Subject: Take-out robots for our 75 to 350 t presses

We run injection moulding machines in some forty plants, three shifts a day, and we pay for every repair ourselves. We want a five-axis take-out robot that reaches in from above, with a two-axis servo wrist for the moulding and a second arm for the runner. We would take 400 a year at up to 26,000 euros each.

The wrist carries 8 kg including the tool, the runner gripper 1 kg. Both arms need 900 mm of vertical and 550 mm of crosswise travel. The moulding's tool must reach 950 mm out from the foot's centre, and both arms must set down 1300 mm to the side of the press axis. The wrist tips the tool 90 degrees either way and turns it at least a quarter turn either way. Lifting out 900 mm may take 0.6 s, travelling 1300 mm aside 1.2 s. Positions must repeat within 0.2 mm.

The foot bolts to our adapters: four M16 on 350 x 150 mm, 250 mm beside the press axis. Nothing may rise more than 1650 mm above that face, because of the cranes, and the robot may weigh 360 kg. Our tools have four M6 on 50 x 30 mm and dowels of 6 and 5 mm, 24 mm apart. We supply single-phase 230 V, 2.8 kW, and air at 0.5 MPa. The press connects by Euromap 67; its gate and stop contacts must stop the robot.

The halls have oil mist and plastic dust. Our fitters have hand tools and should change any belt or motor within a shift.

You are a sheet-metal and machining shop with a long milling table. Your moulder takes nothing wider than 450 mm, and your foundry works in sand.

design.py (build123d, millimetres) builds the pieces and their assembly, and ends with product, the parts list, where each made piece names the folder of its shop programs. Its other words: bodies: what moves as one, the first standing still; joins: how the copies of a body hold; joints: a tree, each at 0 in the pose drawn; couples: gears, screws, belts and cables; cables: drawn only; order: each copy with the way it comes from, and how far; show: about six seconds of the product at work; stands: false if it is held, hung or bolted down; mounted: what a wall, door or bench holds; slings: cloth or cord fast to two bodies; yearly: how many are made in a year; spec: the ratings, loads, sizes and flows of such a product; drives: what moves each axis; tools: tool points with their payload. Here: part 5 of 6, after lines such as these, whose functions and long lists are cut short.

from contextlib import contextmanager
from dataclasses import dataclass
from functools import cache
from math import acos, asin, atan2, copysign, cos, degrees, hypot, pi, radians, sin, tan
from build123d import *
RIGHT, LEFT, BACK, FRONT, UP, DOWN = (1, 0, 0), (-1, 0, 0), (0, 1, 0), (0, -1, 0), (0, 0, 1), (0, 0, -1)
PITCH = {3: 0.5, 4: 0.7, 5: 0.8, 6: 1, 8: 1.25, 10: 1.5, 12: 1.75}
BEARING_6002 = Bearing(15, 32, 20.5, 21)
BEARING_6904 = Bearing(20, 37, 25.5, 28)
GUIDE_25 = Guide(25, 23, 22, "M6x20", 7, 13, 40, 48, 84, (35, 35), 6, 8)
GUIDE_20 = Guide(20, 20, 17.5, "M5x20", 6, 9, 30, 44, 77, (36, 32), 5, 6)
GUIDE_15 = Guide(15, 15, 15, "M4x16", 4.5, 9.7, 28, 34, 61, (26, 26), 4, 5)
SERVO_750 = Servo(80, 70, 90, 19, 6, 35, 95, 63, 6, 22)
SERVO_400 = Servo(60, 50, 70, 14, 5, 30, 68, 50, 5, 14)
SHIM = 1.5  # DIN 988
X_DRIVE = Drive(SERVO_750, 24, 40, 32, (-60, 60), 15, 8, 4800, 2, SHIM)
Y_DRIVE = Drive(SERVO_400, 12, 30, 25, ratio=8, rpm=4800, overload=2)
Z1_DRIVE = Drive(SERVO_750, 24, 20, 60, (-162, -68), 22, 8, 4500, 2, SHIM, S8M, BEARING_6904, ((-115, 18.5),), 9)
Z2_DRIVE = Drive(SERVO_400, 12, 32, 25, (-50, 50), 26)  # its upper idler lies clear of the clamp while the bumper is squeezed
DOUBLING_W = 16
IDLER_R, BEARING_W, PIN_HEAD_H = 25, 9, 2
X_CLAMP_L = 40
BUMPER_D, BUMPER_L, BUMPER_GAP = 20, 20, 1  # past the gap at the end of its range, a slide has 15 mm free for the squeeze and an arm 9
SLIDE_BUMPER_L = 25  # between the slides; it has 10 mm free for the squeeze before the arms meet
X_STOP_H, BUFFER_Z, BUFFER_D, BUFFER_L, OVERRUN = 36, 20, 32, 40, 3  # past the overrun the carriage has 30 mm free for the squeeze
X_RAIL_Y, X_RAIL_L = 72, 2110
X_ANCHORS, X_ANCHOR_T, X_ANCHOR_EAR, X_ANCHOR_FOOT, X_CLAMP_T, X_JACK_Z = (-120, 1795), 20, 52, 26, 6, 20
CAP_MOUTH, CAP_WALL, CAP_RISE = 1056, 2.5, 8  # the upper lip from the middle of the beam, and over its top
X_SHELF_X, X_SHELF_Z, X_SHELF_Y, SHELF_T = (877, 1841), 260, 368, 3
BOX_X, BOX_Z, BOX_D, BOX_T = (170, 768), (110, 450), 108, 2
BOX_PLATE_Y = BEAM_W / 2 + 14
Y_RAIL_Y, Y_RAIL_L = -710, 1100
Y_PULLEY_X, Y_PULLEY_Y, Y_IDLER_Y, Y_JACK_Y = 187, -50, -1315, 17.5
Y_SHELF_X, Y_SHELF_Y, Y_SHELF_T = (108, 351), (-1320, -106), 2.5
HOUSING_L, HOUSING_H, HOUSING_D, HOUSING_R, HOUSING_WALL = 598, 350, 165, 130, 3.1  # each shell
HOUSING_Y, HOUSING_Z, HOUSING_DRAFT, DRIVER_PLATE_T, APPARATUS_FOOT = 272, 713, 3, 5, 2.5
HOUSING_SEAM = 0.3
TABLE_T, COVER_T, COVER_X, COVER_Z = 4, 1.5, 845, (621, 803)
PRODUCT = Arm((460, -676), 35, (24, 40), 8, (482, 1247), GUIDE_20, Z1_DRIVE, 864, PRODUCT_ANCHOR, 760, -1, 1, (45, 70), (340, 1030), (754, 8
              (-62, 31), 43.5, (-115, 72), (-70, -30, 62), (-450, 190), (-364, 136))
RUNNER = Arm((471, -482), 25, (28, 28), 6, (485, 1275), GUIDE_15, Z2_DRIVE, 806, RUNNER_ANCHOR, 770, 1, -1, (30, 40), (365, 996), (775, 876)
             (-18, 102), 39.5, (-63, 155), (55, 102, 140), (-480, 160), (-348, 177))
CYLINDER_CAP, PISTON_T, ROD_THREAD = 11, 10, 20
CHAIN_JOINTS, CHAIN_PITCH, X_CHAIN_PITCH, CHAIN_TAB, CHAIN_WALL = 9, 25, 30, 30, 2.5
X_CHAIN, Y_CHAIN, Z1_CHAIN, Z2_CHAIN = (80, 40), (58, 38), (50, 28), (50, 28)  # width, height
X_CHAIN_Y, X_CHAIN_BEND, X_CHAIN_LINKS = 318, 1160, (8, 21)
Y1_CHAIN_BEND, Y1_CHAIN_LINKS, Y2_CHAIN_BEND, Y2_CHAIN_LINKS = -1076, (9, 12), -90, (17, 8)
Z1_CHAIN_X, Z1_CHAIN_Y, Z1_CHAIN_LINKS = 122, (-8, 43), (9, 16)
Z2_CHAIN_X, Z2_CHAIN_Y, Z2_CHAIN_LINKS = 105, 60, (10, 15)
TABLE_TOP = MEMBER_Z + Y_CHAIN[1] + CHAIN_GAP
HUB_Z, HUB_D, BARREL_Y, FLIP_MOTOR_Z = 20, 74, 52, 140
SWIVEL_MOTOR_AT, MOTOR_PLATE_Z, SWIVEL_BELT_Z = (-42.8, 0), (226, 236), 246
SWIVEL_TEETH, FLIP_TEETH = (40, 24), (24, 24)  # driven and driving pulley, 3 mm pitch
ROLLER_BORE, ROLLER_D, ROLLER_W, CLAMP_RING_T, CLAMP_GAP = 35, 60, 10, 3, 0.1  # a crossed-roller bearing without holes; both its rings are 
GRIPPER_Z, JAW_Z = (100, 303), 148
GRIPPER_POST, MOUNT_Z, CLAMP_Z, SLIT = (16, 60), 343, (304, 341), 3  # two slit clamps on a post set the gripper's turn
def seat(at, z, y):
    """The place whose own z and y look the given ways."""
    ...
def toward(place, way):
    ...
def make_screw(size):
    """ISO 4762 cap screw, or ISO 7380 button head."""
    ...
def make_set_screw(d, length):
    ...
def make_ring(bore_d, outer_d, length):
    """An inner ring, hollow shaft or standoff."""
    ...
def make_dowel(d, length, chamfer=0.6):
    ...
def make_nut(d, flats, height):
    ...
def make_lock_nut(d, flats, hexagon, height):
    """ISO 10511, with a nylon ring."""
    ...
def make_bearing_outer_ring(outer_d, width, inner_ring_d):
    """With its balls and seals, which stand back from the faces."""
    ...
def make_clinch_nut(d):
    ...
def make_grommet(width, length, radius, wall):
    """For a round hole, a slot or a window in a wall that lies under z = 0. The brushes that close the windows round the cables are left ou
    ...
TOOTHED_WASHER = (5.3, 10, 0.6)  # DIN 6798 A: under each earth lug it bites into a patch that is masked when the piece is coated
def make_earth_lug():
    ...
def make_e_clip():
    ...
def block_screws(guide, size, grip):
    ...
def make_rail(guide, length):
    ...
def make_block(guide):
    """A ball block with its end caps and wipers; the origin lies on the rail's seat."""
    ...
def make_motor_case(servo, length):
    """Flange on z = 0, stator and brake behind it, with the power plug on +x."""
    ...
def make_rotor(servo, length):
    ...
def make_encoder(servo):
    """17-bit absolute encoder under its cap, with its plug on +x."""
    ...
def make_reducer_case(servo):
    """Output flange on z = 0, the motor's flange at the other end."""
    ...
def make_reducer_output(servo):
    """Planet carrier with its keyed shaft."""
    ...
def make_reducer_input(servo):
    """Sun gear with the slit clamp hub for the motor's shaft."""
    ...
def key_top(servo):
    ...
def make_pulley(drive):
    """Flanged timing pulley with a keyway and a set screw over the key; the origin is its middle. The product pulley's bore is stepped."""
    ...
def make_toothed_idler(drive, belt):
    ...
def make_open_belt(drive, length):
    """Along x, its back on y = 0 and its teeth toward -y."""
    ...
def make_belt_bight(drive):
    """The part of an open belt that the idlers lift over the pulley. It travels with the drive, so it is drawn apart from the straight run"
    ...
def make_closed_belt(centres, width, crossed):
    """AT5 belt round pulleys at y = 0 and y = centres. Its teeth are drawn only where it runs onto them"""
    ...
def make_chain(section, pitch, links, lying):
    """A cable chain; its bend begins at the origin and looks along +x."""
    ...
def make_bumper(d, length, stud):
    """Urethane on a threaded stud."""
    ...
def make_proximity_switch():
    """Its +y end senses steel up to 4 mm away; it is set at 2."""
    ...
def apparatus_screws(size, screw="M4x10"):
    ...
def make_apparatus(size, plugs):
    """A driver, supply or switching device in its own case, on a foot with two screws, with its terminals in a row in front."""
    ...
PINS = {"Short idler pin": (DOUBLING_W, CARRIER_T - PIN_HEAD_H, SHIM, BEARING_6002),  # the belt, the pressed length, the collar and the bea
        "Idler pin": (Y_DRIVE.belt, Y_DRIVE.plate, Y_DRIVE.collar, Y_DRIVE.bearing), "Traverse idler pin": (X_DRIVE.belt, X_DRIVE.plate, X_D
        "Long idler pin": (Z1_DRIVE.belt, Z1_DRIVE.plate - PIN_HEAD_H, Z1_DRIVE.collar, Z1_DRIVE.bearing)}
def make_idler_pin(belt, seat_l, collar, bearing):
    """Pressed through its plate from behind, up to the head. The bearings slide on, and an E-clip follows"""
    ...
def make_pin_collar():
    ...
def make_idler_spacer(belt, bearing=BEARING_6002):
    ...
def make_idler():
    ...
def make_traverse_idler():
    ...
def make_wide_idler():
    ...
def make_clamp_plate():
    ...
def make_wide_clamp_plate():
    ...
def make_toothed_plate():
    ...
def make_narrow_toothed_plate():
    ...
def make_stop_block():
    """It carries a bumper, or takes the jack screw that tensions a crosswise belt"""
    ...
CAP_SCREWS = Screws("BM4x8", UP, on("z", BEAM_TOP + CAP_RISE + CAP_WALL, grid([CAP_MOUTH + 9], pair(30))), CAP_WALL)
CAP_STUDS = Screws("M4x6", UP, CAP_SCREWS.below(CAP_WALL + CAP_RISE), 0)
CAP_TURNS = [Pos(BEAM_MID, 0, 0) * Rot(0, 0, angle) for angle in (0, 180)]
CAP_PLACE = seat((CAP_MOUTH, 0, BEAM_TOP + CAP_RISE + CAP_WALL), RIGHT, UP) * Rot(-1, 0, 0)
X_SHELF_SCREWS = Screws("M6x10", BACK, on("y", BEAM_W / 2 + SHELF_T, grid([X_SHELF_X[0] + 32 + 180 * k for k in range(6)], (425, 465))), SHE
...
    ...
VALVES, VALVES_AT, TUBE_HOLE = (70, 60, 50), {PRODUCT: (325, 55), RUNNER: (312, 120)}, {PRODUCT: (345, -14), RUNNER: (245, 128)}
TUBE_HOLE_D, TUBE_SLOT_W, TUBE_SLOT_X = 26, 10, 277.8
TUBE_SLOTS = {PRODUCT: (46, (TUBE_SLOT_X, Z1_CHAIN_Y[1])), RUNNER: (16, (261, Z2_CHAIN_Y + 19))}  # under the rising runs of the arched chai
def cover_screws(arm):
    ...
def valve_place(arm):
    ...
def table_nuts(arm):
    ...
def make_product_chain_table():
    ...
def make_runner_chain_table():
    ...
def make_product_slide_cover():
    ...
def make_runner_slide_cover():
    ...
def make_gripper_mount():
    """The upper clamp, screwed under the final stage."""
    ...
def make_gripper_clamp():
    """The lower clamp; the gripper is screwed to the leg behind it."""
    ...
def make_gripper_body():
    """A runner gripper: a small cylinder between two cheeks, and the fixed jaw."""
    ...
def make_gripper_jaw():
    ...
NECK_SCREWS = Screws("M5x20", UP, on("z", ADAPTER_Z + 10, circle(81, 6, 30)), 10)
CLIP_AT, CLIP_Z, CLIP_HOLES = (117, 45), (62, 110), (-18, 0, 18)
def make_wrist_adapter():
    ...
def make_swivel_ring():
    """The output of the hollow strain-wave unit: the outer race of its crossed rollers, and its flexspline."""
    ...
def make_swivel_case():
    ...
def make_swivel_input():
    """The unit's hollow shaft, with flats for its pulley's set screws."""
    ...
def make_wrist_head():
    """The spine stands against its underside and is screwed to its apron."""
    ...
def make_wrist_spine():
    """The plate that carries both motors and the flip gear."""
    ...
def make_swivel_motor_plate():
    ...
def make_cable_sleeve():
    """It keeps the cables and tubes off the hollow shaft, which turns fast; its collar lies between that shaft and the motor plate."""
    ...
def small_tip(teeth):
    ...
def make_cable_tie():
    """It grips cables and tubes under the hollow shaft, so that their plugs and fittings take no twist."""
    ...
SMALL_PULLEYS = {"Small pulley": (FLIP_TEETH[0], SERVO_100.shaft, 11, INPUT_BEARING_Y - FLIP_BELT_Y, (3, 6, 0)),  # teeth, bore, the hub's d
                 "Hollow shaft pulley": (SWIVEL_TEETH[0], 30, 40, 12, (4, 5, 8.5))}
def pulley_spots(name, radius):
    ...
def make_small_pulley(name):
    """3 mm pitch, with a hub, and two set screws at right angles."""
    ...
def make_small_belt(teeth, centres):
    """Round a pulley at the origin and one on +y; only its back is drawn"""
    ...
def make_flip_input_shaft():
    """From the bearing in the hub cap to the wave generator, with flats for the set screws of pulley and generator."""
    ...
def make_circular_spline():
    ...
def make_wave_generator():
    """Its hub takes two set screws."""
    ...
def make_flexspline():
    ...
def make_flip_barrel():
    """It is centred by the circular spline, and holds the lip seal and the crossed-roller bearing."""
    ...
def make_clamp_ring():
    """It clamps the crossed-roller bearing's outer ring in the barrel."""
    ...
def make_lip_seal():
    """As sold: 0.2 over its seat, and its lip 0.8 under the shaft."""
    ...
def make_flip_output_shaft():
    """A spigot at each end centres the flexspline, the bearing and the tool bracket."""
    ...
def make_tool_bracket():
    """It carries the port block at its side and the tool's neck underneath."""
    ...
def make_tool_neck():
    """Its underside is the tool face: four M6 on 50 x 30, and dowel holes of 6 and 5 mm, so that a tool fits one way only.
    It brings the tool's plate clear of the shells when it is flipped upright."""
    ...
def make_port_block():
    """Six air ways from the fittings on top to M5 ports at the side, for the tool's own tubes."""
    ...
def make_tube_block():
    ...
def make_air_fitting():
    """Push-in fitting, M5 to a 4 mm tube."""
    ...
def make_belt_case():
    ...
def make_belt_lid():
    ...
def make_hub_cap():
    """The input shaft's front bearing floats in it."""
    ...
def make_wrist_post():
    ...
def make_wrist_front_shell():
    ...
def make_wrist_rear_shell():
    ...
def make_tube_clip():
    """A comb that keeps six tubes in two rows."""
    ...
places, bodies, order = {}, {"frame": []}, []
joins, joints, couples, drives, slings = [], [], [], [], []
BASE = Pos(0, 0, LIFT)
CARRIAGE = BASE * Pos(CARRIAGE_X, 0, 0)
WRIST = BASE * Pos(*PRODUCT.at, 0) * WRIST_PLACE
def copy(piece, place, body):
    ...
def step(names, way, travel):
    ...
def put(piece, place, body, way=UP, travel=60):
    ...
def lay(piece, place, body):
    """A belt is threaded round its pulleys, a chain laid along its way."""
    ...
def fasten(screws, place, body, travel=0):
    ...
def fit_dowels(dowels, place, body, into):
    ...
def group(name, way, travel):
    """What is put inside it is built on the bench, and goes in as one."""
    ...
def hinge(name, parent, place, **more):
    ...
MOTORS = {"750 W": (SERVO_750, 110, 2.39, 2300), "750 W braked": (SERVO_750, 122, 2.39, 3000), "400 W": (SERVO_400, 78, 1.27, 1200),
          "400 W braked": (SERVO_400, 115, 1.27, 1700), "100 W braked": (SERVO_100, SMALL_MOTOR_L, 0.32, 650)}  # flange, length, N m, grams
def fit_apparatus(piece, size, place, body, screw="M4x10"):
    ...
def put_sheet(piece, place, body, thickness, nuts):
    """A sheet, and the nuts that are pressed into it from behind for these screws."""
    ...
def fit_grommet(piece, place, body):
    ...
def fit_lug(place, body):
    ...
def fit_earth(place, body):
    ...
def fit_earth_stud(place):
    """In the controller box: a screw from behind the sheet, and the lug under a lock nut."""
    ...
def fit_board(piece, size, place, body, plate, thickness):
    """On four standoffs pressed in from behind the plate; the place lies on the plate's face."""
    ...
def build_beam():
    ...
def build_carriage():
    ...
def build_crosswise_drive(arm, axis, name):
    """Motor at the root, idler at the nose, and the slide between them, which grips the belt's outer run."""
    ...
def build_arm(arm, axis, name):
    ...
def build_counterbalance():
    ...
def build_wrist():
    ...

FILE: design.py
def build_tools():
    fit_dowels(ADAPTER_DOWELS, WRIST, "product stage", "Product stage-1")
    put("Wrist adapter", WRIST, "product stage", DOWN)
    fasten(ADAPTER_SCREWS, WRIST, "product stage")
    build_wrist()
    for z in CLIP_Z:
        put("Tube clip", WRIST * Pos(*CLIP_AT, z), "wrist", RIGHT)
    own = BASE * Pos(*PRODUCT.at, 0)
    put("Cable guard", own, "product stage", RIGHT)
    fasten(GUARD_SCREWS[PRODUCT], own, "product stage")
    own = BASE * Pos(*RUNNER.at, 0) * GRIPPER_PLACE
    mount = put("Gripper mount", own, "runner stage", DOWN)
    fasten(MOUNT_SCREWS, own, "runner stage")
    post = put("Dowel {}x{}".format(*GRIPPER_POST), own * Pos(0, 0, CLAMP_Z[0] + 0.5), "runner stage", DOWN, 40)
    fasten(MOUNT_PINCH, own, "runner stage")
    clamp = put("Gripper clamp", own, "runner stage", DOWN)
    fasten(CLAMP_PINCH, own, "runner stage")
    joins.extend([[mount, post, "clamp"], [clamp, post, "clamp"]])
    by = step([copy("Gripper body", own, "runner stage"), copy("Gripper jaw", own, "jaw")], DOWN, 60)
    fasten(GRIPPER_SCREWS, own, "runner stage")
    hinge("jaw", "runner stage", own * seat((-7, 0, JAW_Z), BACK, UP), range=[0, 20])
    drives.append({"joint": "jaw", "by": by, "rated": 2, "peak": 2.4, "speed": 200})


def build_electrics():
    with group("traverse shelf", BACK, 60):
        put_sheet("Traverse shelf", BASE, "frame", SHELF_T, X_SHELF_NUTS)
    fasten(X_SHELF_SCREWS, BASE, "frame")
    fit_apparatus("Filter regulator", REGULATOR, BASE * REGULATOR_PLACE, "frame")
    with group("controller box", BACK, 60):
        chassis = put_sheet("Box chassis", BASE, "frame", BOX_T, [BOX_LID_SCREWS, PRESS_SCREWS.placed(PRESS_SOCKET)])
        put("Press socket", BASE * PRESS_SOCKET, "frame", LEFT, 20)
        fasten(PRESS_SCREWS, BASE * PRESS_SOCKET, "frame")
        studs = step([copy("Standoff M4x14", BASE * on_wall(BOX_Y[0], x, z), "frame") for x, _, z in BOX_PLATE_SCREWS.seats], FRONT, 20)
        joins.extend([name, chassis, "press"] for name in studs)
        fittings = [(piece, d, (BOX_X[0], BOX_PORT_Y, z), LEFT) for piece, (d, z) in BOX_SOCKETS.items()]
        for piece, d, at, way in (*fittings, ("Power button", 22, (BOX_X[1], *BUTTON_AT), RIGHT), ("Outlet gland", 32, (BOX_X[1], BOX_PORT_Y, BOX_OUTLET_Z), RIGHT)):
            put(piece, BASE * seat(at, way, UP), "frame", way, 20)
            put(f"Panel nut {d}", BASE * seat(at, way, UP) * Pos(0, 0, -BOX_T - 5), "frame", (-way[0], 0, 0), 20)
    fasten(BOX_SCREWS, BASE, "frame")
    fit_earth(BASE * STAND_EARTH, "frame")
    with group("controller", BACK, 120):
        plate = put_sheet("Box plate", BASE, "frame", BOX_T, [apparatus_screws(size).placed(on_wall(BOX_PLATE_Y + BOX_T, *at)) for size, _, at in BOX_PARTS.values()])
        fit_earth_stud(BASE * PLATE_EARTH)
        fit_board("Relay board", RELAY_BOARD, BASE * on_wall(BOX_PLATE_Y + BOX_T, *RELAY_BOARD_AT), "frame", plate, BOX_T)
        for piece, (size, _, at) in BOX_PARTS.items():
            fit_apparatus(piece, size, BASE * on_wall(BOX_PLATE_Y + BOX_T, *at), "frame")
    fasten(BOX_PLATE_SCREWS, BASE, "frame")
    with group("box cover", BACK, 130):
        put("Box cover", BASE, "frame")
        fit_earth_stud(BASE * COVER_EARTH)
    fasten(BOX_LID_SCREWS, BASE, "frame")
    with group("driver unit", UP, 60):
        plate = put("Driver plate", CARRIAGE, "carriage")
        fit_grommet("Plate grommet", CARRIAGE * driver_place(BACK, 0, PLATE_WINDOW_Z), "carriage")
        fit_board("IO board", IO_BOARD, CARRIAGE * driver_place(BACK, *IO_BOARD_AT) * Rot(0, 0, 180), "carriage", plate, DRIVER_PLATE_T)
        for place in DRIVER_ARMS:
            put("Driver arm", CARRIAGE * place, "carriage", FRONT)
            fasten(ARM_END_SCREWS, CARRIAGE * place, "carriage")
        for place in SHELL_PLACES:
            step([copy("Shell post", CARRIAGE * place * Pos(x, y, 0), "carriage") for x, y in POSTS], toward(place, UP), 20)
            fasten(POST_SCREWS, CARRIAGE * place, "carriage")
        for piece, (size, _, way, axes) in DRIVERS.items():
            for axis in axes:
                fit_apparatus(piece, size, CARRIAGE * driver_place(way, DRIVER_X[axis]), "carriage", "M4x8")
        fit_apparatus("Air manifold", MANIFOLD, CARRIAGE * MANIFOLD_PLACE, "carriage", "M4x8")
        fit_earth(CARRIAGE * DRIVER_EARTH, "carriage")
        put("Fan", CARRIAGE * driver_place(BACK, *FAN_AT), "carriage", BACK)
        fasten(FAN_SCREWS, CARRIAGE * driver_place(BACK, *FAN_AT), "carriage")
        front, rear = (CARRIAGE * place * Pos(0, 0, HOUSING_SEAM) for place in SHELL_PLACES)
        with group("front shell", FRONT, 280):
            put("Front driver shell", front, "carriage")
            for x in WINDOWS_X:
                fit_grommet("Window grommet", front * Pos(x, WINDOW_Y, HOUSING_D), "carriage")
        fasten(SHELL_SCREWS, front, "carriage")
    for place in DRIVER_ARMS:
        fasten(ARM_FOOT_SCREWS, CARRIAGE * place, "carriage")
    put("Rear driver shell", rear, "carriage", BACK, 200)
    fasten(SHELL_SCREWS, rear, "carriage")


def fit_chain(piece, place, ends):
    """ends: the body and the screws at each."""
    slings.append([lay(piece, place, ends[piece == "Product crosswise chain"][0]), ends[0][0], ends[1][0]])
    for body, screws in ends:
        if not screws.way[2]:
            step([copy("Chain nut", seat(p, -Vector(screws.way), UP), body) for p in screws.below(screws.grip)], DOWN, 30)
        fasten(screws, Location(), body)

def build_chains_and_covers():
    fit_chain("Traverse chain", BASE * X_CHAIN_PLACE, [(body, s.placed(BASE)) for body, s in zip(("frame", "carriage"), X_CHAIN_SCREWS)])
    with group("crosswise shelf", RIGHT, 300):
        put_sheet("Crosswise shelf", CARRIAGE, "carriage", Y_SHELF_T, Y_SHELF_NUTS)
        fit_grommet("Small grommet", CARRIAGE * Pos(SWITCH_HOLE), "carriage")
        with group("vacuum switch", DOWN, 30):
            put("Switch bracket", CARRIAGE * SWITCH_PLACE, "carriage")
            put("Vacuum switch", CARRIAGE * SWITCH_PLACE * SWITCH_TILT, "carriage", RIGHT)
            fasten(SWITCH_SCREWS, CARRIAGE * SWITCH_PLACE * SWITCH_TILT, "carriage")
        fasten(SWITCH_BRACKET_SCREWS, CARRIAGE * SWITCH_PLACE, "carriage")
    fasten(Y_SHELF_SCREWS, CARRIAGE * MEMBERS[1], "carriage")
    for arm, name in ((PRODUCT, "Product"), (RUNNER, "Runner")):
        own, body = BASE * Pos(*arm.at, 0), f"{name.lower()} slide"
        with group(f"{name.lower()} table", RIGHT, 300) if arm is RUNNER else group("product table", UP, 8):
            put_sheet(f"{name} chain table", own, body, TABLE_T, table_nuts(arm))
            fit_grommet("Large grommet", own * Pos(*TUBE_HOLE[arm], TABLE_TOP), body)
            fit_grommet(f"{name} slot grommet", own * Pos(*TUBE_SLOTS[arm][1], TABLE_TOP), body)
            fit_apparatus("Valve block", VALVES, own * valve_place(arm), body)
            put(f"{name} chain post", own, body)
            fasten(post_screws(arm), own, body)
        fasten(table_screws(arm), own, body)
        if arm is PRODUCT:
            fit_lug(own * SLIDE_EARTH[arm], body)
            fasten(TABLE_EARTH_SCREW, own, body, 10)
        for k, place in enumerate(z_chain_places(arm)):
            fit_chain(f"{name} arch chain", own * place, [(b, z_chain_screws(arm, end)[k].placed(own)) for b, end in ((body, 1), (f"{name.lower()} stage", 0))])
    put("Lower chain shoe", BASE * shoe_place(0), "carriage", RIGHT, 150)
    put("Upper chain shoe", BASE * shoe_place(1), "product slide", RIGHT, 150)
    for piece, place, screws, body in (*(("Product crosswise chain", p, s, "product slide") for p, s in zip(Y1_CHAIN_PLACES, Y1_CHAIN_SCREWS)),
                                       ("Runner crosswise chain", Y2_CHAIN_PLACE, Y2_CHAIN_SCREWS, "runner slide")):
        fit_chain(piece, BASE * place, [(b, s.placed(BASE)) for b, s in zip(("carriage", body), screws)])
    for arm, name in ((PRODUCT, "Product"), (RUNNER, "Runner")):
        put(f"{name} slide cover", BASE * Pos(*arm.at, 0), f"{name.lower()} slide", RIGHT, 200)
        fasten(cover_screws(arm), BASE * Pos(*arm.at, 0), f"{name.lower()} slide")
    put("Nose", CARRIAGE * NOSE_PLACE, "carriage", FRONT)
    fasten(NOSE_SCREWS, CARRIAGE, "carriage")
    for turn in CAP_TURNS:
        step([copy("Cap spacer", BASE * turn * Pos(*p), "frame") for p in CAP_STUDS.seats], UP, 20)
        put("End cap", BASE * turn * CAP_PLACE, "frame", toward(turn, RIGHT), 80)
        fasten(CAP_SCREWS, BASE * turn, "frame")


build_beam()
build_carriage()
build_crosswise_drive(RUNNER, "Y2", "Runner")
build_crosswise_drive(PRODUCT, "Y1", "Product")
build_arm(RUNNER, "Z2", "Runner")
build_arm(PRODUCT, "Z1", "Product")
build_counterbalance()
build_tools()
build_electrics()
build_chains_and_covers()

if __name__ == "__main__":
    assembly = Compound(children=[
        places["Stand foot"][0] * make_stand_foot(),  # Stand foot-1
        places["Stand web"][0] * make_stand_web(),  # Stand web-1
        places["Stand back"][0] * make_stand_back(),  # Stand back-1
        places["Front cheek"][0] * make_front_cheek(),  # Front cheek-1
        places["Rear cheek"][0] * make_rear_cheek(),  # Rear cheek-1
        places["Stand top"][0] * make_stand_top(),  # Stand top-1
        places["Beam"][0] * make_beam(),  # Beam-1
        *[place * make_rail_strip() for place in places["Rail strip"]],  # Rail strip
        *[place * make_rail(GUIDE_25, X_RAIL_L) for place in places["Traverse rail"]],  # Traverse rail
        *[place * make_block(GUIDE_25) for place in places["Guide block 25"]],  # Guide block 25
        *[place * make_x_belt_anchor() for place in places["Traverse belt anchor"]],  # Traverse belt anchor
        places["Jack block"][0] * make_jack_block(),  # Jack block-1
        *[place * make_traverse_stop() for place in places["Traverse stop"]],  # Traverse stop
        *[place * make_bumper(BUFFER_D, BUFFER_L, 8) for place in places["Buffer"]],  # Buffer
        *[place * make_stop_block() for place in places["Stop block"]],  # Stop block
        places["Carriage"][0] * make_carriage(),  # Carriage-1
        places["Zone plate"][0] * make_zone_plate(),  # Zone plate-1
        *[place * make_proximity_switch() for place in places["Proximity switch"]],  # Proximity switch
        places["Traverse drive plate"][0] * make_traverse_drive_plate(),  # Traverse drive plate-1
        *[place * make_reducer_case(SERVO_750) for place in places["Reducer case size 80 ratio 8"]],  # Reducer case size 80 ratio 8
        *[place * make_reducer_output(SERVO_750) for place in places["Reducer output size 80 ratio 8"]],  # Reducer output size 80 ratio 8
        *[place * make_reducer_input(SERVO_750) for place in places["Reducer input size 80 ratio 8"]],  # Reducer input size 80 ratio 8
        places["Traverse pulley"][0] * make_pulley(X_DRIVE),  # Traverse pulley-1
        *[place * make_idler_pin(*PINS["Traverse idler pin"]) for place in places["Traverse idler pin"]],  # Traverse idler pin
        *[place * make_idler() for place in places["Idler"]],  # Idler
        *[place * make_traverse_idler() for place in places["Traverse idler"]],  # Traverse idler
        *[place * make_ring(BEARING_6002.bore, BEARING_6002.shim, SHIM) for place in places["Shim ring"]],  # Shim ring
        *[place * make_ring(BEARING_6904.bore, BEARING_6904.shim, SHIM) for place in places["Large shim ring"]],  # Large shim ring
        *[place * make_pin_collar() for place in places["Pin collar"]],  # Pin collar
        *[place * make_idler_spacer(DOUBLING_W) for place in places["Narrow spacer"]],  # Narrow spacer
        *[place * make_idler_spacer(Y_DRIVE.belt) for place in places["Idler spacer"]],  # Idler spacer
        *[place * make_idler_spacer(X_DRIVE.belt) for place in places["Traverse spacer"]],  # Traverse spacer
        *[place * make_idler_spacer(Z1_DRIVE.belt, Z1_DRIVE.bearing) for place in places["Wide spacer"]],  # Wide spacer
        *[place * make_bearing_outer_ring(BEARING_6002.d, BEARING_W, BEARING_6002.ring) for place in places["Idler bearing outer ring"]],  # Idler bearing outer ring
        *[place * make_ring(BEARING_6002.bore, BEARING_6002.ring, BEARING_W) for place in places["Idler bearing inner ring"]],  # Idler bearing inner ring
        *[place * make_bearing_outer_ring(BEARING_6904.d, BEARING_W, BEARING_6904.ring) for place in places["Large idler bearing outer ring"]],  # Large idler bearing outer ring
        *[place * make_ring(BEARING_6904.bore, BEARING_6904.ring, BEARING_W) for place in places["Large idler bearing inner ring"]],  # Large idler bearing inner ring
        *[place * make_e_clip() for place in places["E clip"]],  # E clip
        places["Motor case 750 W"][0] * make_motor_case(*MOTORS["750 W"][:2]),  # Motor case 750 W-1
        places["Encoder 750 W"][0] * make_encoder(MOTORS["750 W"][0]),  # Encoder 750 W-1
        places["Motor rotor 750 W"][0] * make_rotor(*MOTORS["750 W"][:2]),  # Motor rotor 750 W-1
        places["Traverse belt"][0] * make_open_belt(X_DRIVE, X_ANCHORS[1] - X_ANCHORS[0] + X_CLAMP_L),  # Traverse belt-1
        places["Traverse belt bight"][0] * make_belt_bight(X_DRIVE),  # Traverse belt bight-1
        *[place * make_traverse_clamp_plate() for place in places["Traverse clamp plate"]],  # Traverse clamp plate
        places["Switch flag"][0] * make_switch_flag(),  # Switch flag-1
        *[place * make_bumper(BUMPER_D, BUMPER_L, 6) for place in places["Bumper"]],  # Bumper
        places["Slide bumper"][0] * make_bumper(BUMPER_D, SLIDE_BUMPER_L, 6),  # Slide bumper-1
        *[place * make_side_member() for place in places["Side member"]],  # Side member
        *[place * make_rail(GUIDE_20, Y_RAIL_L) for place in places["Crosswise rail"]],  # Crosswise rail
        places["Nose tie"][0] * make_nose_tie(),  # Nose tie-1
        *[place * make_lashing_pad() for place in places["Lashing pad"]],  # Lashing pad
        *[place * make_block(GUIDE_20) for place in places["Guide block 20"]],  # Guide block 20
        *[place * make_y_motor_bracket() for place in places["Motor bracket"]],  # Motor bracket
        *[place * make_reducer_case(SERVO_400) for place in places["Reducer case size 60 ratio 8"]],  # Reducer case size 60 ratio 8
        places["Reducer case size 60 ratio 5"][0] * make_reducer_case(SERVO_400),  # Reducer case size 60 ratio 5-1
        *[place * make_reducer_output(SERVO_400) for place in places["Reducer output size 60 ratio 8"]],  # Reducer output size 60 ratio 8
        places["Reducer output size 60 ratio 5"][0] * make_reducer_output(SERVO_400),  # Reducer output size 60 ratio 5-1
        *[place * make_reducer_input(SERVO_400) for place in places["Reducer input size 60 ratio 8"]],  # Reducer input size 60 ratio 8
        places["Reducer input size 60 ratio 5"][0] * make_reducer_input(SERVO_400),  # Reducer input size 60 ratio 5-1
        *[place * make_pulley(Y_DRIVE) for place in places["Crosswise pulley"]],  # Crosswise pulley
        *[place * make_motor_case(*MOTORS["400 W"][:2]) for place in places["Motor case 400 W"]],  # Motor case 400 W
        *[place * make_encoder(MOTORS["400 W"][0]) for place in places["Encoder 400 W"]],  # Encoder 400 W
        *[place * make_rotor(*MOTORS["400 W"][:2]) for place in places["Motor rotor 400 W"]],  # Motor rotor 400 W
        *[place * make_y_idler_bracket() for place in places["Idler bracket"]],  # Idler bracket
        *[place * make_idler_pin(*PINS["Idler pin"]) for place in places["Idler pin"]],  # Idler pin
        *[place * make_toothed_idler(Y_DRIVE, Y_DRIVE.belt) for place in places["Toothed idler"]],  # Toothed idler
        places["Runner slide"][0] * make_runner_slide(),  # Runner slide-1
        *[place * make_striker() for place in places["Striker"]],  # Striker
        places["Bumper post"][0] * make_bumper_post(),  # Bumper post-1
        *[place * make_y_belt_grip() for place in places["Crosswise belt grip"]],  # Crosswise belt grip
        *[place * make_earth_lug() for place in places["Earth lug"]],  # Earth lug
        *[place * make_ring(*TOOTHED_WASHER) for place in places["Toothed washer"]],  # Toothed washer
        places["Runner upright"][0] * make_runner_upright(),  # Runner upright-1
        *[place * make_closed_belt(Y_PULLEY_Y - Y_IDLER_Y, Y_DRIVE.belt, False) for place in places["Crosswise belt"]],  # Crosswise belt
        *[place * make_toothed_plate() for place in places["Toothed plate"]],  # Toothed plate
        *[place * make_pulley_guard() for place in places["Pulley guard"]],  # Pulley guard
        places["Product slide"][0] * make_product_slide(),  # Product slide-1
        places["Switch hanger"][0] * make_switch_hanger(),  # Switch hanger-1
        places["Product upright"][0] * make_product_upright(),  # Product upright-1
        places["Runner frame"][0] * make_runner_frame(),  # Runner frame-1
        *[place * make_rail(GUIDE_15, RUNNER.rail_l) for place in places["Runner rail"]],  # Runner rail
        *[place * make_block(GUIDE_15) for place in places["Guide block 15"]],  # Guide block 15
        *[place * make_runner_belt_anchor() for place in places["Runner belt anchor"]],  # Runner belt anchor
        *[place * make_idler_carrier() for place in places["Idler carrier"]],  # Idler carrier
        *[place * make_idler_pin(*PINS["Short idler pin"]) for place in places["Short idler pin"]],  # Short idler pin
        *[place * make_toothed_idler(Y_DRIVE, DOUBLING_W) for place in places["Narrow toothed idler"]],  # Narrow toothed idler
        *[place * make_runner_end_plate() for place in places["Runner end plate"]],  # Runner end plate
        places["Runner stage"][0] * make_runner_stage(),  # Runner stage-1
        places["Runner doubling belt"][0] * make_closed_belt(doubling_z(RUNNER)[1] - doubling_z(RUNNER)[0], DOUBLING_W, True),  # Runner doubling belt-1
        *[place * make_runner_doubling_grip() for place in places["Runner doubling grip"]],  # Runner doubling grip
        *[place * make_narrow_toothed_plate() for place in places["Narrow toothed plate"]],  # Narrow toothed plate
        places["Runner duct"][0] * make_runner_duct(),  # Runner duct-1
        places["Runner chain hanger"][0] * make_runner_chain_hanger(),  # Runner chain hanger-1
        places["Runner guard"][0] * make_runner_guard(),  # Runner guard-1
        places["Runner drive plate"][0] * make_runner_drive_plate(),  # Runner drive plate-1
        places["Runner pulley"][0] * make_pulley(Z2_DRIVE),  # Runner pulley-1
        places["Motor case 400 W braked"][0] * make_motor_case(*MOTORS["400 W braked"][:2]),  # Motor case 400 W braked-1
        places["Encoder 400 W braked"][0] * make_encoder(MOTORS["400 W braked"][0]),  # Encoder 400 W braked-1
        places["Motor rotor 400 W braked"][0] * make_rotor(*MOTORS["400 W braked"][:2]),  # Motor rotor 400 W braked-1
        places["Runner belt"][0] * make_open_belt(Z2_DRIVE, RUNNER.belt_l),  # Runner belt-1
        places["Runner belt bight"][0] * make_belt_bight(Z2_DRIVE),  # Runner belt bight-1
        *[place * make_clamp_plate() for place in places["Clamp plate"]],  # Clamp plate
        places["Product frame"][0] * make_product_frame(),  # Product frame-1
        *[place * make_rail(GUIDE_20, PRODUCT.rail_l) for place in places["Product rail"]],  # Product rail
        *[place * make_product_belt_anchor() for place in places["Product belt anchor"]],  # Product belt anchor
        places["Product end plate"][0] * make_product_end_plate(),  # Product end plate-1
        places["Product stage"][0] * make_product_stage(),  # Product stage-1
        places["Product doubling belt"][0] * make_closed_belt(doubling_z(PRODUCT)[1] - doubling_z(PRODUCT)[0], DOUBLING_W, True),  # Product doubling belt-1
        *[place * make_product_doubling_grip() for place in places["Product doubling grip"]],  # Product doubling grip
        places["Product duct"][0] * make_product_duct(),  # Product duct-1
        places["Product chain hanger"][0] * make_product_chain_hanger(),  # Product chain hanger-1
        places["Product drive plate"][0] * make_product_drive_plate(),  # Product drive plate-1
        places["Product pulley"][0] * make_pulley(Z1_DRIVE),  # Product pulley-1
        *[place * make_idler_pin(*PINS["Long idler pin"]) for place in places["Long idler pin"]],  # Long idler pin
        *[place * make_wide_idler() for place in places["Wide idler"]],  # Wide idler
        places["Deflector"][0] * make_toothed_idler(Z1_DRIVE, Z1_DRIVE.belt),  # Deflector-1
        places["Motor case 750 W braked"][0] * make_motor_case(*MOTORS["750 W braked"][:2]),  # Motor case 750 W braked-1
        places["Encoder 750 W braked"][0] * make_encoder(MOTORS["750 W braked"][0]),  # Encoder 750 W braked-1
        places["Motor rotor 750 W braked"][0] * make_rotor(*MOTORS["750 W braked"][:2]),  # Motor rotor 750 W braked-1
        places["Product belt"][0] * make_open_belt(Z1_DRIVE, PRODUCT.belt_l),  # Product belt-1
        places["Product belt bight"][0] * make_belt_bight(Z1_DRIVE),  # Product belt bight-1
        *[place * make_wide_clamp_plate() for place in places["Wide clamp plate"]],  # Wide clamp plate
        places["Rod arm"][0] * make_rod_arm(),  # Rod arm-1
        places["Cylinder tube"][0] * make_cylinder_tube(),  # Cylinder tube-1
        places["Piston rod"][0] * make_piston_rod(),  # Piston rod-1
        places["Rod nut"][0] * make_lock_nut(8, 13, 6.8, 9.2),  # Rod nut-1
        places["Wrist adapter"][0] * make_wrist_adapter(),  # Wrist adapter-1
        places["Wrist spine"][0] * make_wrist_spine(),  # Wrist spine-1
        places["Input bearing outer ring"][0] * make_bearing_outer_ring(19, 6, 11.5),  # Input bearing outer ring-1
        places["Input bearing inner ring"][0] * make_ring(8, 11.5, 6),  # Input bearing inner ring-1
        places["Flip input shaft"][0] * make_flip_input_shaft(),  # Flip input shaft-1
        places["Wave generator"][0] * make_wave_generator(),  # Wave generator-1
        places["Circular spline"][0] * make_circular_spline(),  # Circular spline-1
        places["Flip output shaft"][0] * make_flip_output_shaft(),  # Flip output shaft-1
        places["Flexspline"][0] * make_flexspline(),  # Flexspline-1
        places["Flip barrel"][0] * make_flip_barrel(),  # Flip barrel-1
        places["Lip seal"][0] * make_lip_seal(),  # Lip seal-1
        places["Roller bearing outer ring"][0] * make_ring(48.1, ROLLER_D, ROLLER_W),  # Roller bearing outer ring-1
        places["Roller bearing inner ring"][0] * make_ring(ROLLER_BORE, 48, ROLLER_W),  # Roller bearing inner ring-1
        places["Clamp ring"][0] * make_clamp_ring(),  # Clamp ring-1
        places["Tool bracket"][0] * make_tool_bracket(),  # Tool bracket-1
        places["Port block"][0] * make_port_block(),  # Port block-1
        places["Tool neck"][0] * make_tool_neck(),  # Tool neck-1
        *[place * make_air_fitting() for place in places["Air fitting"]],  # Air fitting
        *[place * make_motor_case(*MOTORS["100 W braked"][:2]) for place in places["Motor case 100 W braked"]],  # Motor case 100 W braked
        *[place * make_encoder(MOTORS["100 W braked"][0]) for place in places["Encoder 100 W braked"]],  # Encoder 100 W braked
        *[place * make_rotor(*MOTORS["100 W braked"][:2]) for place in places["Motor rotor 100 W braked"]],  # Motor rotor 100 W braked
        *[place * make_small_pulley("Small pulley") for place in places["Small pulley"]],  # Small pulley
        places["Flip belt"][0] * make_small_belt(FLIP_TEETH, FLIP_MOTOR_Z - HUB_Z),  # Flip belt-1
        places["Belt case"][0] * make_belt_case(),  # Belt case-1
        places["Belt lid"][0] * make_belt_lid(),  # Belt lid-1
        places["Hub cap"][0] * make_hub_cap(),  # Hub cap-1
        places["Cap bearing outer ring"][0] * make_bearing_outer_ring(16, 5, 10.6),  # Cap bearing outer ring-1
        places["Cap bearing inner ring"][0] * make_ring(8, 10.6, 5),  # Cap bearing inner ring-1
        places["Swivel motor plate"][0] * make_swivel_motor_plate(),  # Swivel motor plate-1
        places["Cable sleeve"][0] * make_cable_sleeve(),  # Cable sleeve-1
        places["Cable tie"][0] * make_cable_tie(),  # Cable tie-1
        places["Wrist head"][0] * make_wrist_head(),  # Wrist head-1
        places["Swivel case"][0] * make_swivel_case(),  # Swivel case-1
        places["Swivel ring"][0] * make_swivel_ring(),  # Swivel ring-1
        places["Swivel input"][0] * make_swivel_input(),  # Swivel input-1
        places["Hollow shaft pulley"][0] * make_small_pulley("Hollow shaft pulley"),  # Hollow shaft pulley-1
        places["Swivel belt"][0] * make_small_belt(SWIVEL_TEETH, -SWIVEL_MOTOR_AT[0]),  # Swivel belt-1
        places["Tube block"][0] * make_tube_block(),  # Tube block-1
        *[place * make_wrist_post() for place in places["Wrist post"]],  # Wrist post
        places["Wrist front shell"][0] * make_wrist_front_shell(),  # Wrist front shell-1
        places["Wrist rear shell"][0] * make_wrist_rear_shell(),  # Wrist rear shell-1
        *[place * make_tube_clip() for place in places["Tube clip"]],  # Tube clip
        places["Cable guard"][0] * make_cable_guard(),  # Cable guard-1
        places["Gripper mount"][0] * make_gripper_mount(),  # Gripper mount-1
        places["Gripper clamp"][0] * make_gripper_clamp(),  # Gripper clamp-1
        places["Gripper body"][0] * make_gripper_body(),  # Gripper body-1
        places["Gripper jaw"][0] * make_gripper_jaw(),  # Gripper jaw-1
        places["Traverse shelf"][0] * make_traverse_shelf(),  # Traverse shelf-1
        places["Filter regulator"][0] * make_apparatus(REGULATOR, 2),  # Filter regulator-1
        places["Box chassis"][0] * make_box_chassis(),  # Box chassis-1
        places["Mains gland"][0] * make_panel_fitting(20, 22, 11),  # Mains gland-1
        places["Pendant socket"][0] * make_panel_fitting(24, 16, 0),  # Pendant socket-1
        places["Press socket"][0] * make_press_socket(),  # Press socket-1
        places["Power button"][0] * make_panel_fitting(22, 6, 0),  # Power button-1
        places["Outlet gland"][0] * make_panel_fitting(32, 26, 24),  # Outlet gland-1
        places["Box plate"][0] * make_box_plate(),  # Box plate-1
        *[place * make_lock_nut(5, 8, 4.7, 6.2) for place in places["Earth nut"]],  # Earth nut
        places["Relay board"][0] * make_relay_board(),  # Relay board-1
        places["Breaker"][0] * make_apparatus(*BOX_PARTS["Breaker"][:2]),  # Breaker-1
        places["Mains filter"][0] * make_apparatus(*BOX_PARTS["Mains filter"][:2]),  # Mains filter-1
        places["Contactor"][0] * make_apparatus(*BOX_PARTS["Contactor"][:2]),  # Contactor-1
        places["Power supply"][0] * make_apparatus(*BOX_PARTS["Power supply"][:2]),  # Power supply-1
        places["Processor"][0] * make_apparatus(*BOX_PARTS["Processor"][:2]),  # Processor-1
        places["Safety controller"][0] * make_apparatus(*BOX_PARTS["Safety controller"][:2]),  # Safety controller-1
        places["Box cover"][0] * make_box_cover(),  # Box cover-1
        places["Driver plate"][0] * make_driver_plate(),  # Driver plate-1
        places["Plate grommet"][0] * make_grommet(*PLATE_WINDOW, DRIVER_PLATE_T),  # Plate grommet-1
        places["IO board"][0] * make_io_board(),  # IO board-1
        *[place * make_driver_arm() for place in places["Driver arm"]],  # Driver arm
        *[place * make_shell_post() for place in places["Shell post"]],  # Shell post
        *[place * make_apparatus(*DRIVERS["Driver 750 W"][:2]) for place in places["Driver 750 W"]],  # Driver 750 W
        *[place * make_apparatus(*DRIVERS["Driver 400 W"][:2]) for place in places["Driver 400 W"]],  # Driver 400 W
        *[place * make_apparatus(*DRIVERS["Driver 100 W"][:2]) for place in places["Driver 100 W"]],  # Driver 100 W
        places["Braking resistor"][0] * make_apparatus(*DRIVERS["Braking resistor"][:2]),  # Braking resistor-1
        places["Air manifold"][0] * make_apparatus(MANIFOLD, 2),  # Air manifold-1
        places["Fan"][0] * make_fan(),  # Fan-1
        places["Front driver shell"][0] * make_front_driver_shell(),  # Front driver shell-1
        *[place * make_grommet(WINDOW_W, WINDOW_W, 6, HOUSING_WALL) for place in places["Window grommet"]],  # Window grommet
        places["Rear driver shell"][0] * make_rear_driver_shell(),  # Rear driver shell-1
        places["Traverse chain"][0] * make_chain(X_CHAIN, X_CHAIN_PITCH, X_CHAIN_LINKS, True),  # Traverse chain-1
        places["Crosswise shelf"][0] * make_crosswise_shelf(),  # Crosswise shelf-1
        places["Small grommet"][0] * make_grommet(SWITCH_HOLE_D, SWITCH_HOLE_D, SWITCH_HOLE_D / 2, Y_SHELF_T),  # Small grommet-1
        places["Switch bracket"][0] * make_switch_bracket(),  # Switch bracket-1
        places["Vacuum switch"][0] * make_vacuum_switch(),  # Vacuum switch-1
        places["Product chain table"][0] * make_product_chain_table(),  # Product chain table-1
        *[place * make_grommet(TUBE_HOLE_D, TUBE_HOLE_D, TUBE_HOLE_D / 2, TABLE_T) for place in places["Large grommet"]],  # Large grommet
        places["Product slot grommet"][0] * make_grommet(TUBE_SLOT_W, TUBE_SLOTS[PRODUCT][0], TUBE_SLOT_W / 2, TABLE_T),  # Product slot grommet-1
        *[place * make_apparatus(VALVES, 4) for place in places["Valve block"]],  # Valve block
        places["Product chain post"][0] * make_product_chain_post(),  # Product chain post-1
        *[place * make_chain(Z1_CHAIN, CHAIN_PITCH, Z1_CHAIN_LINKS, False) for place in places["Product arch chain"]],  # Product arch chain
        *[place * make_lock_nut(4, 7, 3.2, 5) for place in places["Chain nut"]],  # Chain nut
        *[place * make_lock_nut(4, 7, 3.2, 5) for place in places["Motor nut"]],  # Motor nut
        places["Runner chain table"][0] * make_runner_chain_table(),  # Runner chain table-1
        places["Runner slot grommet"][0] * make_grommet(TUBE_SLOT_W, TUBE_SLOTS[RUNNER][0], TUBE_SLOT_W / 2, TABLE_T),  # Runner slot grommet-1
        places["Runner chain post"][0] * make_runner_chain_post(),  # Runner chain post-1
        places["Runner arch chain"][0] * make_chain(Z2_CHAIN, CHAIN_PITCH, Z2_CHAIN_LINKS, False),  # Runner arch chain-1
        places["Lower chain shoe"][0] * make_lower_chain_shoe(),  # Lower chain shoe-1
        places["Upper chain shoe"][0] * make_upper_chain_shoe(),  # Upper chain shoe-1

        *[place * make_chain(Y_CHAIN, CHAIN_PITCH, Y1_CHAIN_LINKS, True) for place in places["Product crosswise chain"]],  # Product crosswise chain
        places["Runner crosswise chain"][0] * make_chain(Y_CHAIN, CHAIN_PITCH, Y2_CHAIN_LINKS, True),  # Runner crosswise chain-1
        places["Product slide cover"][0] * make_product_slide_cover(),  # Product slide cover-1
        places["Runner slide cover"][0] * make_runner_slide_cover(),  # Runner slide cover-1
        places["Nose"][0] * make_nose(),  # Nose-1
        *[place * make_end_cap() for place in places["End cap"]],  # End cap
        *[place * make_cap_spacer() for place in places["Cap spacer"]],  # Cap spacer
        *[place * make_screw("BM3x10") for place in places["Button screw M3x10"]],  # Button screw M3x10
        *[place * make_screw("BM3x12") for place in places["Button screw M3x12"]],  # Button screw M3x12
        *[place * make_screw("BM4x6") for place in places["Button screw M4x6"]],  # Button screw M4x6
        *[place * make_screw("BM4x8") for place in places["Button screw M4x8"]],  # Button screw M4x8
        *[place * make_screw("BM4x10") for place in places["Button screw M4x10"]],  # Button screw M4x10
        *[place * make_screw("BM4x12") for place in places["Button screw M4x12"]],  # Button screw M4x12
        *[place * make_screw("BM4x25") for place in places["Button screw M4x25"]],  # Button screw M4x25
        *[place * make_screw("BM5x10") for place in places["Button screw M5x10"]],  # Button screw M5x10
        *[place * make_screw("BM5x12") for place in places["Button screw M5x12"]],  # Button screw M5x12
        *[place * make_screw("M3x6") for place in places["Cap screw M3x6"]],  # Cap screw M3x6
        *[place * make_screw("M3x8") for place in places["Cap screw M3x8"]],  # Cap screw M3x8
        *[place * make_screw("M3x12") for place in places["Cap screw M3x12"]],  # Cap screw M3x12
        *[place * make_screw("M3x16") for place in places["Cap screw M3x16"]],  # Cap screw M3x16
        *[place * make_screw("M4x8") for place in places["Cap screw M4x8"]],  # Cap screw M4x8
        *[place * make_screw("M4x10") for place in places["Cap screw M4x10"]],  # Cap screw M4x10
        *[place * make_screw("M4x12") for place in places["Cap screw M4x12"]],  # Cap screw M4x12
        *[place * make_screw("M4x16") for place in places["Cap screw M4x16"]],  # Cap screw M4x16
        *[place * make_screw("M4x20") for place in places["Cap screw M4x20"]],  # Cap screw M4x20
        *[place * make_screw("M4x25") for place in places["Cap screw M4x25"]],  # Cap screw M4x25
        *[place * make_screw("M4x30") for place in places["Cap screw M4x30"]],  # Cap screw M4x30
        *[place * make_screw("M4x40") for place in places["Cap screw M4x40"]],  # Cap screw M4x40
        *[place * make_screw("M5x10") for place in places["Cap screw M5x10"]],  # Cap screw M5x10
        *[place * make_screw("M5x12") for place in places["Cap screw M5x12"]],  # Cap screw M5x12
        *[place * make_screw("M5x16") for place in places["Cap screw M5x16"]],  # Cap screw M5x16
        *[place * make_screw("M5x20") for place in places["Cap screw M5x20"]],  # Cap screw M5x20
        *[place * make_screw("M5x25") for place in places["Cap screw M5x25"]],  # Cap screw M5x25
        *[place * make_screw("M5x30") for place in places["Cap screw M5x30"]],  # Cap screw M5x30
        *[place * make_screw("M5x40") for place in places["Cap screw M5x40"]],  # Cap screw M5x40
        *[place * make_screw("M6x10") for place in places["Cap screw M6x10"]],  # Cap screw M6x10
        *[place * make_screw("M6x16") for place in places["Cap screw M6x16"]],  # Cap screw M6x16
        *[place * make_screw("M6x20") for place in places["Cap screw M6x20"]],  # Cap screw M6x20
        *[place * make_screw("M6x25") for place in places["Cap screw M6x25"]],  # Cap screw M6x25
        *[place * make_screw("M6x30") for place in places["Cap screw M6x30"]],  # Cap screw M6x30
        *[place * make_screw("M6x35") for place in places["Cap screw M6x35"]],  # Cap screw M6x35
        *[place * make_screw("M6x45") for place in places["Cap screw M6x45"]],  # Cap screw M6x45
        *[place * make_screw("M8x35") for place in places["Cap screw M8x35"]],  # Cap screw M8x35
        *[place * make_screw("M8x40") for place in places["Cap screw M8x40"]],  # Cap screw M8x40
        *[place * make_screw("M8x45") for place in places["Cap screw M8x45"]],  # Cap screw M8x45
        *[place * make_screw("M10x30") for place in places["Cap screw M10x30"]],  # Cap screw M10x30
        *[place * make_screw("M12x25") for place in places["Cap screw M12x25"]],  # Cap screw M12x25
        *[place * make_clinch_nut(3) for place in places["Clinch nut M3"]],  # Clinch nut M3
        *[place * make_clinch_nut(4) for place in places["Clinch nut M4"]],  # Clinch nut M4
        *[place * make_clinch_nut(5) for place in places["Clinch nut M5"]],  # Clinch nut M5
        *[place * make_dowel(4, 16) for place in places["Dowel 4x16"]],  # Dowel 4x16
        *[place * make_dowel(4, 20) for place in places["Dowel 4x20"]],  # Dowel 4x20
        *[place * make_dowel(5, 14) for place in places["Dowel 5x14"]],  # Dowel 5x14
        *[place * make_dowel(5, 24) for place in places["Dowel 5x24"]],  # Dowel 5x24
        *[place * make_dowel(8, 24) for place in places["Dowel 8x24"]],  # Dowel 8x24
        *[place * make_dowel(10, 24) for place in places["Dowel 10x24"]],  # Dowel 10x24
        places["Dowel 16x60"][0] * make_dowel(*GRIPPER_POST, 1.6),  # Dowel 16x60-1
        places["Panel nut 20"][0] * make_nut(20, 26, 5),  # Panel nut 20-1
        places["Panel nut 22"][0] * make_nut(22, 28, 5),  # Panel nut 22-1
        places["Panel nut 24"][0] * make_nut(24, 30, 5),  # Panel nut 24-1
        places["Panel nut 32"][0] * make_nut(32, 38, 5),  # Panel nut 32-1
        *[place * make_set_screw(3, 4) for place in places["Set screw M3x4"]],  # Set screw M3x4
        *[place * make_set_screw(3, 6) for place in places["Set screw M3x6"]],  # Set screw M3x6
        *[place * make_set_screw(4, 5) for place in places["Set screw M4x5"]],  # Set screw M4x5
        *[place * make_set_screw(5, 8) for place in places["Set screw M5x8"]],  # Set screw M5x8
        *[place * make_ring(3, 4.2, 10) for place in places["Standoff M3x10"]],  # Standoff M3x10
        *[place * make_ring(4, 7.1, 14) for place in places["Standoff M4x14"]],  # Standoff M4x14
    ])

STEEL, SHEET, STAINLESS, SHAFT, PIN = "mild steel S235", "steel DC01", "stainless steel 304", "steel C45", "alloy steel 42CrMo4"
ALU = BAR = "aluminium 6061-T6"
PROFILE, CASTING = "aluminium 6063-T6", "aluminium A356"
WHITE, WHITE_PLASTIC, ZINC, PLATED, BLACKENED = "#e4e7e8 paint", "#eceef0 plastic", "#c3d2d8 zinc steel", "#8f8c78 zinc steel", "blackened steel"
ANODISED, WARM, BRONZE, DARK_STEEL, BELT = "aluminium", "#b3aba0 aluminium", "#6e5a50 aluminium", "#2e2622 steel", "#d3d6cf rubber"
SWIVEL_UNIT, FLIP_SET = "hollow strain wave reducer size 20, 100:1, with crossed roller bearing and seals", "strain wave reducer set size 17, 100:1"


def thread(male, d, start, end, pitch=None):
    return {"male": male, "d": d, "pitch": pitch or PITCH[d], "from": start, "to": end}


def bought(name, material, finish, grams, **more):
    return {"bought": name, "material": material, "finish": finish, "grams": grams, **more}


def pulley_bought(drive, grams, option=""):
    return bought(f"timing pulley {drive.toothing.name}, {drive.teeth} teeth, for a {drive.belt} mm belt, keyed bore {drive.servo.gear_shaft}{option}", "aluminium", "aluminium", grams,
                  threads=[thread(False, 5, (0, key_top(drive.servo), 0), (0, drive.tip, 0))])


def open_belt_bought(drive, length, grams):
    """length: as it is cut, with the bight."""
    return bought(f"open timing belt {drive.toothing.name}-{drive.belt} x {length}, high-flex steel cords", "TPU", BELT, grams)


def chain_bought(section, grams):
    return bought(f"cable chain {section[0]} x {section[1]}", "TPE", "#1c1c1c plastic", grams)


def small_pulley_bought(name, grams):
    teeth, shaft, hub_d, _, (d, _, z) = SMALL_PULLEYS[name]
    spots = zip(pulley_spots(name, shaft / 2), pulley_spots(name, hub_d / 2 if z else small_tip(teeth)))
    return bought(f"timing pulley 3GT, {teeth} teeth, bore {shaft}", "aluminium", "aluminium", grams, threads=[thread(False, d, *ends) for ends in spots])


def fitting_bought(name, hole, grams):
    return bought(name, "PA6", "#3a3a3a plastic", grams, threads=[thread(True, hole, (0, 0, 0), (0, 0, -14), 1.5)])


made = {
    "Stand foot": (STEEL, WHITE), "Stand web": (STEEL, WHITE), "Stand back": (STEEL, WHITE), "Front cheek": (STEEL, WHITE), "Rear cheek": (STEEL, WHITE),
    "Stand top": (STEEL, WHITE), "Beam": (STEEL, WHITE), "End cap": ("ABS", WHITE_PLASTIC), "Traverse belt anchor": (ALU, ANODISED), "Traverse shelf": (SHEET, WHITE),
    "Box chassis": (SHEET, WHITE), "Box cover": (SHEET, WHITE), "Box plate": (SHEET, ZINC), "Relay board": ("FR4", "green plastic"), "Carriage": (CASTING, WARM),
    "Side member": (PROFILE, WHITE), "Nose tie": (ALU, ANODISED), "Nose": ("ABS", WHITE_PLASTIC), "Lashing pad": (STEEL, WHITE), "Stop block": (ALU, ANODISED),
    "Motor bracket": (ALU, ANODISED), "Idler bracket": (ALU, ANODISED), "Pulley guard": (SHEET, WHITE), "Crosswise shelf": (STAINLESS, "stainless steel"),
    "Lower chain shoe": (SHEET, ZINC), "Upper chain shoe": (SHEET, ZINC), "Switch bracket": (SHEET, ZINC), "Driver arm": (ALU, ANODISED),
    "Driver plate": (SHEET, ZINC), "Shell post": (BAR, ANODISED), "Front driver shell": ("ABS V0", WHITE_PLASTIC), "IO board": ("FR4", "green plastic"),
    "Short idler pin": (PIN, BLACKENED), "Idler pin": (PIN, BLACKENED), "Long idler pin": (PIN, BLACKENED), "Idler": (BAR, ANODISED), "Wide idler": (BAR, ANODISED),
    "Clamp plate": (STEEL, PLATED), "Wide clamp plate": (STEEL, PLATED), "Toothed plate": (ALU, ANODISED), "Narrow toothed plate": (ALU, ANODISED),
    "Crosswise belt grip": (ALU, ANODISED), "Product slide": (CASTING, WARM), "Runner slide": (CASTING, WARM), "Product upright": (CASTING, WARM), "Runner upright": (CASTING, WARM),
    "Product drive plate": (CASTING, WARM), "Runner drive plate": (ALU, WARM), "Product frame": (PROFILE, ANODISED), "Runner frame": (PROFILE, ANODISED),
    "Product belt anchor": (ALU, ANODISED), "Runner belt anchor": (ALU, ANODISED), "Product end plate": (STEEL, ZINC), "Runner end plate": (STEEL, ZINC),
    "Rod arm": (STEEL, ZINC), "Product doubling grip": (ALU, ANODISED), "Runner doubling grip": (ALU, ANODISED), "Product stage": (PROFILE, ANODISED),
    "Runner stage": (PROFILE, ANODISED), "Product duct": (STAINLESS, "#c4bab0 stainless steel"), "Runner duct": (STAINLESS, "#c4bab0 stainless steel"),
    "Cable guard": (SHEET, ZINC), "Runner guard": (SHEET, ZINC), "Product chain hanger": (SHEET, ZINC), "Runner chain hanger": (SHEET, "black paint"),
    "Product chain post": (SHEET, ZINC), "Runner chain post": (SHEET, ZINC), "Product chain table": (SHEET, ZINC), "Runner chain table": (SHEET, ZINC),
    "Product slide cover": (SHEET, WHITE), "Runner slide cover": (SHEET, WHITE), "Gripper mount": (ALU, "#9ea39f aluminium"), "Wrist adapter": (ALU, ANODISED),
    "Wrist head": (ALU, ANODISED), "Wrist spine": (ALU, ANODISED), "Swivel motor plate": (ALU, ANODISED), "Flip input shaft": (SHAFT, "steel"),
    "Flip barrel": (BAR, WARM), "Flip output shaft": (SHAFT, "steel"), "Tool bracket": (ALU, ANODISED), "Port block": (ALU, BRONZE), "Tube block": (ALU, ANODISED),
    "Belt case": (ALU, BRONZE), "Belt lid": (SHEET, "black paint"), "Hub cap": (BAR, BRONZE), "Wrist post": (BAR, ANODISED),
    "Wrist front shell": ("ABS", WHITE_PLASTIC), "Wrist rear shell": ("ABS", WHITE_PLASTIC), "Rear driver shell": ("ABS V0", WHITE_PLASTIC),
    "Traverse drive plate": (ALU, WARM), "Traverse idler pin": (PIN, BLACKENED), "Traverse clamp plate": (STEEL, PLATED), "Switch flag": (SHEET, ZINC),
    "Switch hanger": (SHEET, ZINC), "Idler carrier": (SHAFT, BLACKENED), "Rail strip": (STEEL, WHITE), "Traverse stop": (ALU, ANODISED), "Jack block": (ALU, ANODISED),
    "Zone plate": (STEEL, ZINC), "Traverse idler": (BAR, ANODISED), "Pin collar": (SHAFT, BLACKENED), "Narrow spacer": (SHAFT, BLACKENED), "Idler spacer": (SHAFT, BLACKENED),
    "Traverse spacer": (SHAFT, BLACKENED), "Wide spacer": (SHAFT, BLACKENED), "Striker": (STEEL, BLACKENED), "Bumper post": (ALU, ANODISED),
    "Gripper clamp": (ALU, ANODISED), "Clamp ring": (STEEL, ZINC), "Tool neck": (ALU, ANODISED),
}
pieces = {name: {"folder": name.lower().replace(" ", "_"), "material": material, "finish": finish} for name, (material, finish) in made.items()}
pieces |= {
    "Traverse rail": bought("linear guide size 25", "steel", DARK_STEEL, 6750),
    "Guide block 25": bought("linear guide size 25", "steel", DARK_STEEL, 510, threads=block_screws(GUIDE_25, "M6x10", 0).threads(GUIDE_25.thread)),
    "Crosswise rail": bought("linear guide size 20", "steel", DARK_STEEL, 2425),
    "Product rail": bought("linear guide size 20", "steel", "steel", 1660),
    "Guide block 20": bought("linear guide size 20", "steel", DARK_STEEL, 300, threads=block_screws(GUIDE_20, "M5x10", 0).threads(GUIDE_20.thread)),
    "Runner rail": bought("linear guide size 15", "steel", "steel", 1115),
    "Guide block 15": bought("linear guide size 15", "steel", DARK_STEEL, 180, threads=block_screws(GUIDE_15, "M4x10", 0).threads(GUIDE_15.thread)),
    "Traverse pulley": pulley_bought(X_DRIVE, 280),
    "Crosswise pulley": pulley_bought(Y_DRIVE, 130),
    "Product pulley": pulley_bought(Z1_DRIVE, 275, ", stepped for an M8 end screw"),
    "Runner pulley": pulley_bought(Z2_DRIVE, 140),
    "Toothed idler": bought("idler pulley AT5, 30 teeth, for a 25 mm belt", "aluminium", "aluminium", 110),
    "Narrow toothed idler": bought("idler pulley AT5, 30 teeth, for a 16 mm belt", "aluminium", "aluminium", 80),
    "Deflector": bought("idler pulley S8M, 20 teeth, for a 60 mm belt", "aluminium", "aluminium", 140),
    "Large idler bearing outer ring": bought("ball bearing 6904-2RS, 20 x 37 x 9", "steel", "steel", 24),
    "Large idler bearing inner ring": bought("ball bearing 6904-2RS, 20 x 37 x 9", "steel", "steel", 13),
    "Large shim ring": bought("shim ring DIN 988, 20 x 28 x 1.5", "steel", "steel", 3.5),
    "Idler bearing outer ring": {"bought": "BEARING 6002"},
    "Idler bearing inner ring": {"bought": "BEARING 6002"},
    "E clip": {"bought": "DIN6799 12"},
    "Shim ring": bought("shim ring DIN 988, 15 x 21 x 1.5", "steel", "steel", 2),
    "Traverse belt": open_belt_bought(X_DRIVE, 2045, 205),
    "Traverse belt bight": open_belt_bought(X_DRIVE, 2045, 9),
    "Product belt": open_belt_bought(Z1_DRIVE, 1144, 215),
    "Product belt bight": open_belt_bought(Z1_DRIVE, 1144, 105),
    "Runner belt": open_belt_bought(Z2_DRIVE, 885, 63),
    "Runner belt bight": open_belt_bought(Z2_DRIVE, 885, 9),
    "Crosswise belt": bought("timing belt AT5-25 x 2680", "TPU", BELT, 215),
    "Product doubling belt": bought("timing belt AT5-16 x 1550", "TPU", BELT, 80),
    "Runner doubling belt": bought("timing belt AT5-16 x 1600", "TPU", BELT, 82),
    "Traverse chain": chain_bought(X_CHAIN, 750),
    "Product crosswise chain": chain_bought(Y_CHAIN, 420),
    "Runner crosswise chain": chain_bought(Y_CHAIN, 470),
    "Product arch chain": chain_bought(Z1_CHAIN, 360),
    "Runner arch chain": chain_bought(Z2_CHAIN, 360),
    "Cylinder tube": bought("air cylinder, 25 bore, 520 stroke, with silencer", "stainless steel", "stainless steel", 650),
    "Piston rod": bought("air cylinder, 25 bore, 520 stroke, with silencer", "steel", "chrome", 400, threads=[thread(True, 8, (0, 0, ROD_END), (0, 0, ROD_END - ROD_THREAD))]),
    "Rod nut": {"bought": "ISO7040 M8"},
    "Chain nut": {"bought": "ISO10511 M4"},
    "Motor nut": {"bought": "ISO10511 M4"},
    "Toothed washer": bought("toothed lock washer DIN 6798 A, M5", "steel", "zinc steel", 0.3),
    "Earth nut": {"bought": "ISO7040 M5"},
    "Gripper body": bought("runner gripper with serrated jaws, air cylinder and presence switch", "aluminium", "black paint", 300),
    "Gripper jaw": bought("runner gripper with serrated jaws, air cylinder and presence switch", "steel", "#b5b29e paint", 60),
    "Bumper": bought("urethane bumper 20 x 20, 90 Shore A, with M6 stud", "TPU", "#2a2a2a rubber", 11, threads=[thread(True, 6, (0, 0, 0), (0, 0, -10))]),
    "Slide bumper": bought("urethane bumper 20 x 25, 90 Shore A, with M6 stud", "TPU", "#2a2a2a rubber", 13, threads=[thread(True, 6, (0, 0, 0), (0, 0, -10))]),
    "Buffer": bought("cellular urethane buffer 32 x 40, 50 J, with M8 stud", "TPU", "#2a2a2a rubber", 30, threads=[thread(True, 8, (0, 0, 0), (0, 0, -10))]),
    "Proximity switch": bought("inductive proximity switch 24 V PNP", "PBT", "dark grey plastic", 5),
    "Vacuum switch": bought("digital vacuum switch 24 V", "ABS", "#dcdcd4 plastic", 45, threads=SWITCH_SCREWS.threads(6)),
    "Valve block": bought("solenoid valve manifold 24 V with vacuum ejector", "aluminium", "light grey plastic", 380),
    "Filter regulator": bought("air filter and regulator G1/4, 0.5 MPa", "aluminium", "light grey plastic", 290),
    "Air manifold": bought("air manifold with relieving regulator for the counterbalance", "aluminium", "aluminium", 220),
    "Cable sleeve": bought("cable sleeve, sold with the hollow strain wave unit", "acetal (POM)", "white plastic", 5),
    "Cap spacer": bought("hexagon spacer M4 x 8, male and female", "steel", "zinc steel", 3,
                         threads=[thread(True, 4, (0, 0, 0), (0, 0, -CAP_STUDS.length)), thread(False, 4, (0, 0, CAP_RISE), (0, 0, 1.5))]),
    "Cable tie": bought("cable tie with screw mount", "PA6", "black plastic", 2),
    "Earth lug": bought("earth ring terminal M5", "copper", "nickel", 2),
    "Small grommet": bought("grommet 14", "rubber EPDM", "black rubber", 1),
    "Large grommet": bought("grommet 26", "rubber EPDM", "black rubber", 2),
    "Product slot grommet": bought("oval grommet 10 x 46", "rubber EPDM", "black rubber", 2),
    "Runner slot grommet": bought("oval grommet 10 x 16", "rubber EPDM", "black rubber", 1),
    "Window grommet": bought("square brush grommet 44", "rubber EPDM", "light grey rubber", 3),
    "Plate grommet": bought("brush grommet 100 x 60", "rubber EPDM", "black rubber", 8),
    "Tube clip": bought("tube comb for six 4 mm tubes", "TPE", "black plastic", 14),
    "Air fitting": bought("push-in fitting M5 for 4 mm tube", "brass", "nickel", 3, threads=[thread(True, 5, (0, 0, 0), (0, 0, -4))]),
    "Swivel ring": bought(SWIVEL_UNIT, "steel", BLACKENED, 600, threads=NECK_SCREWS.threads(14)),
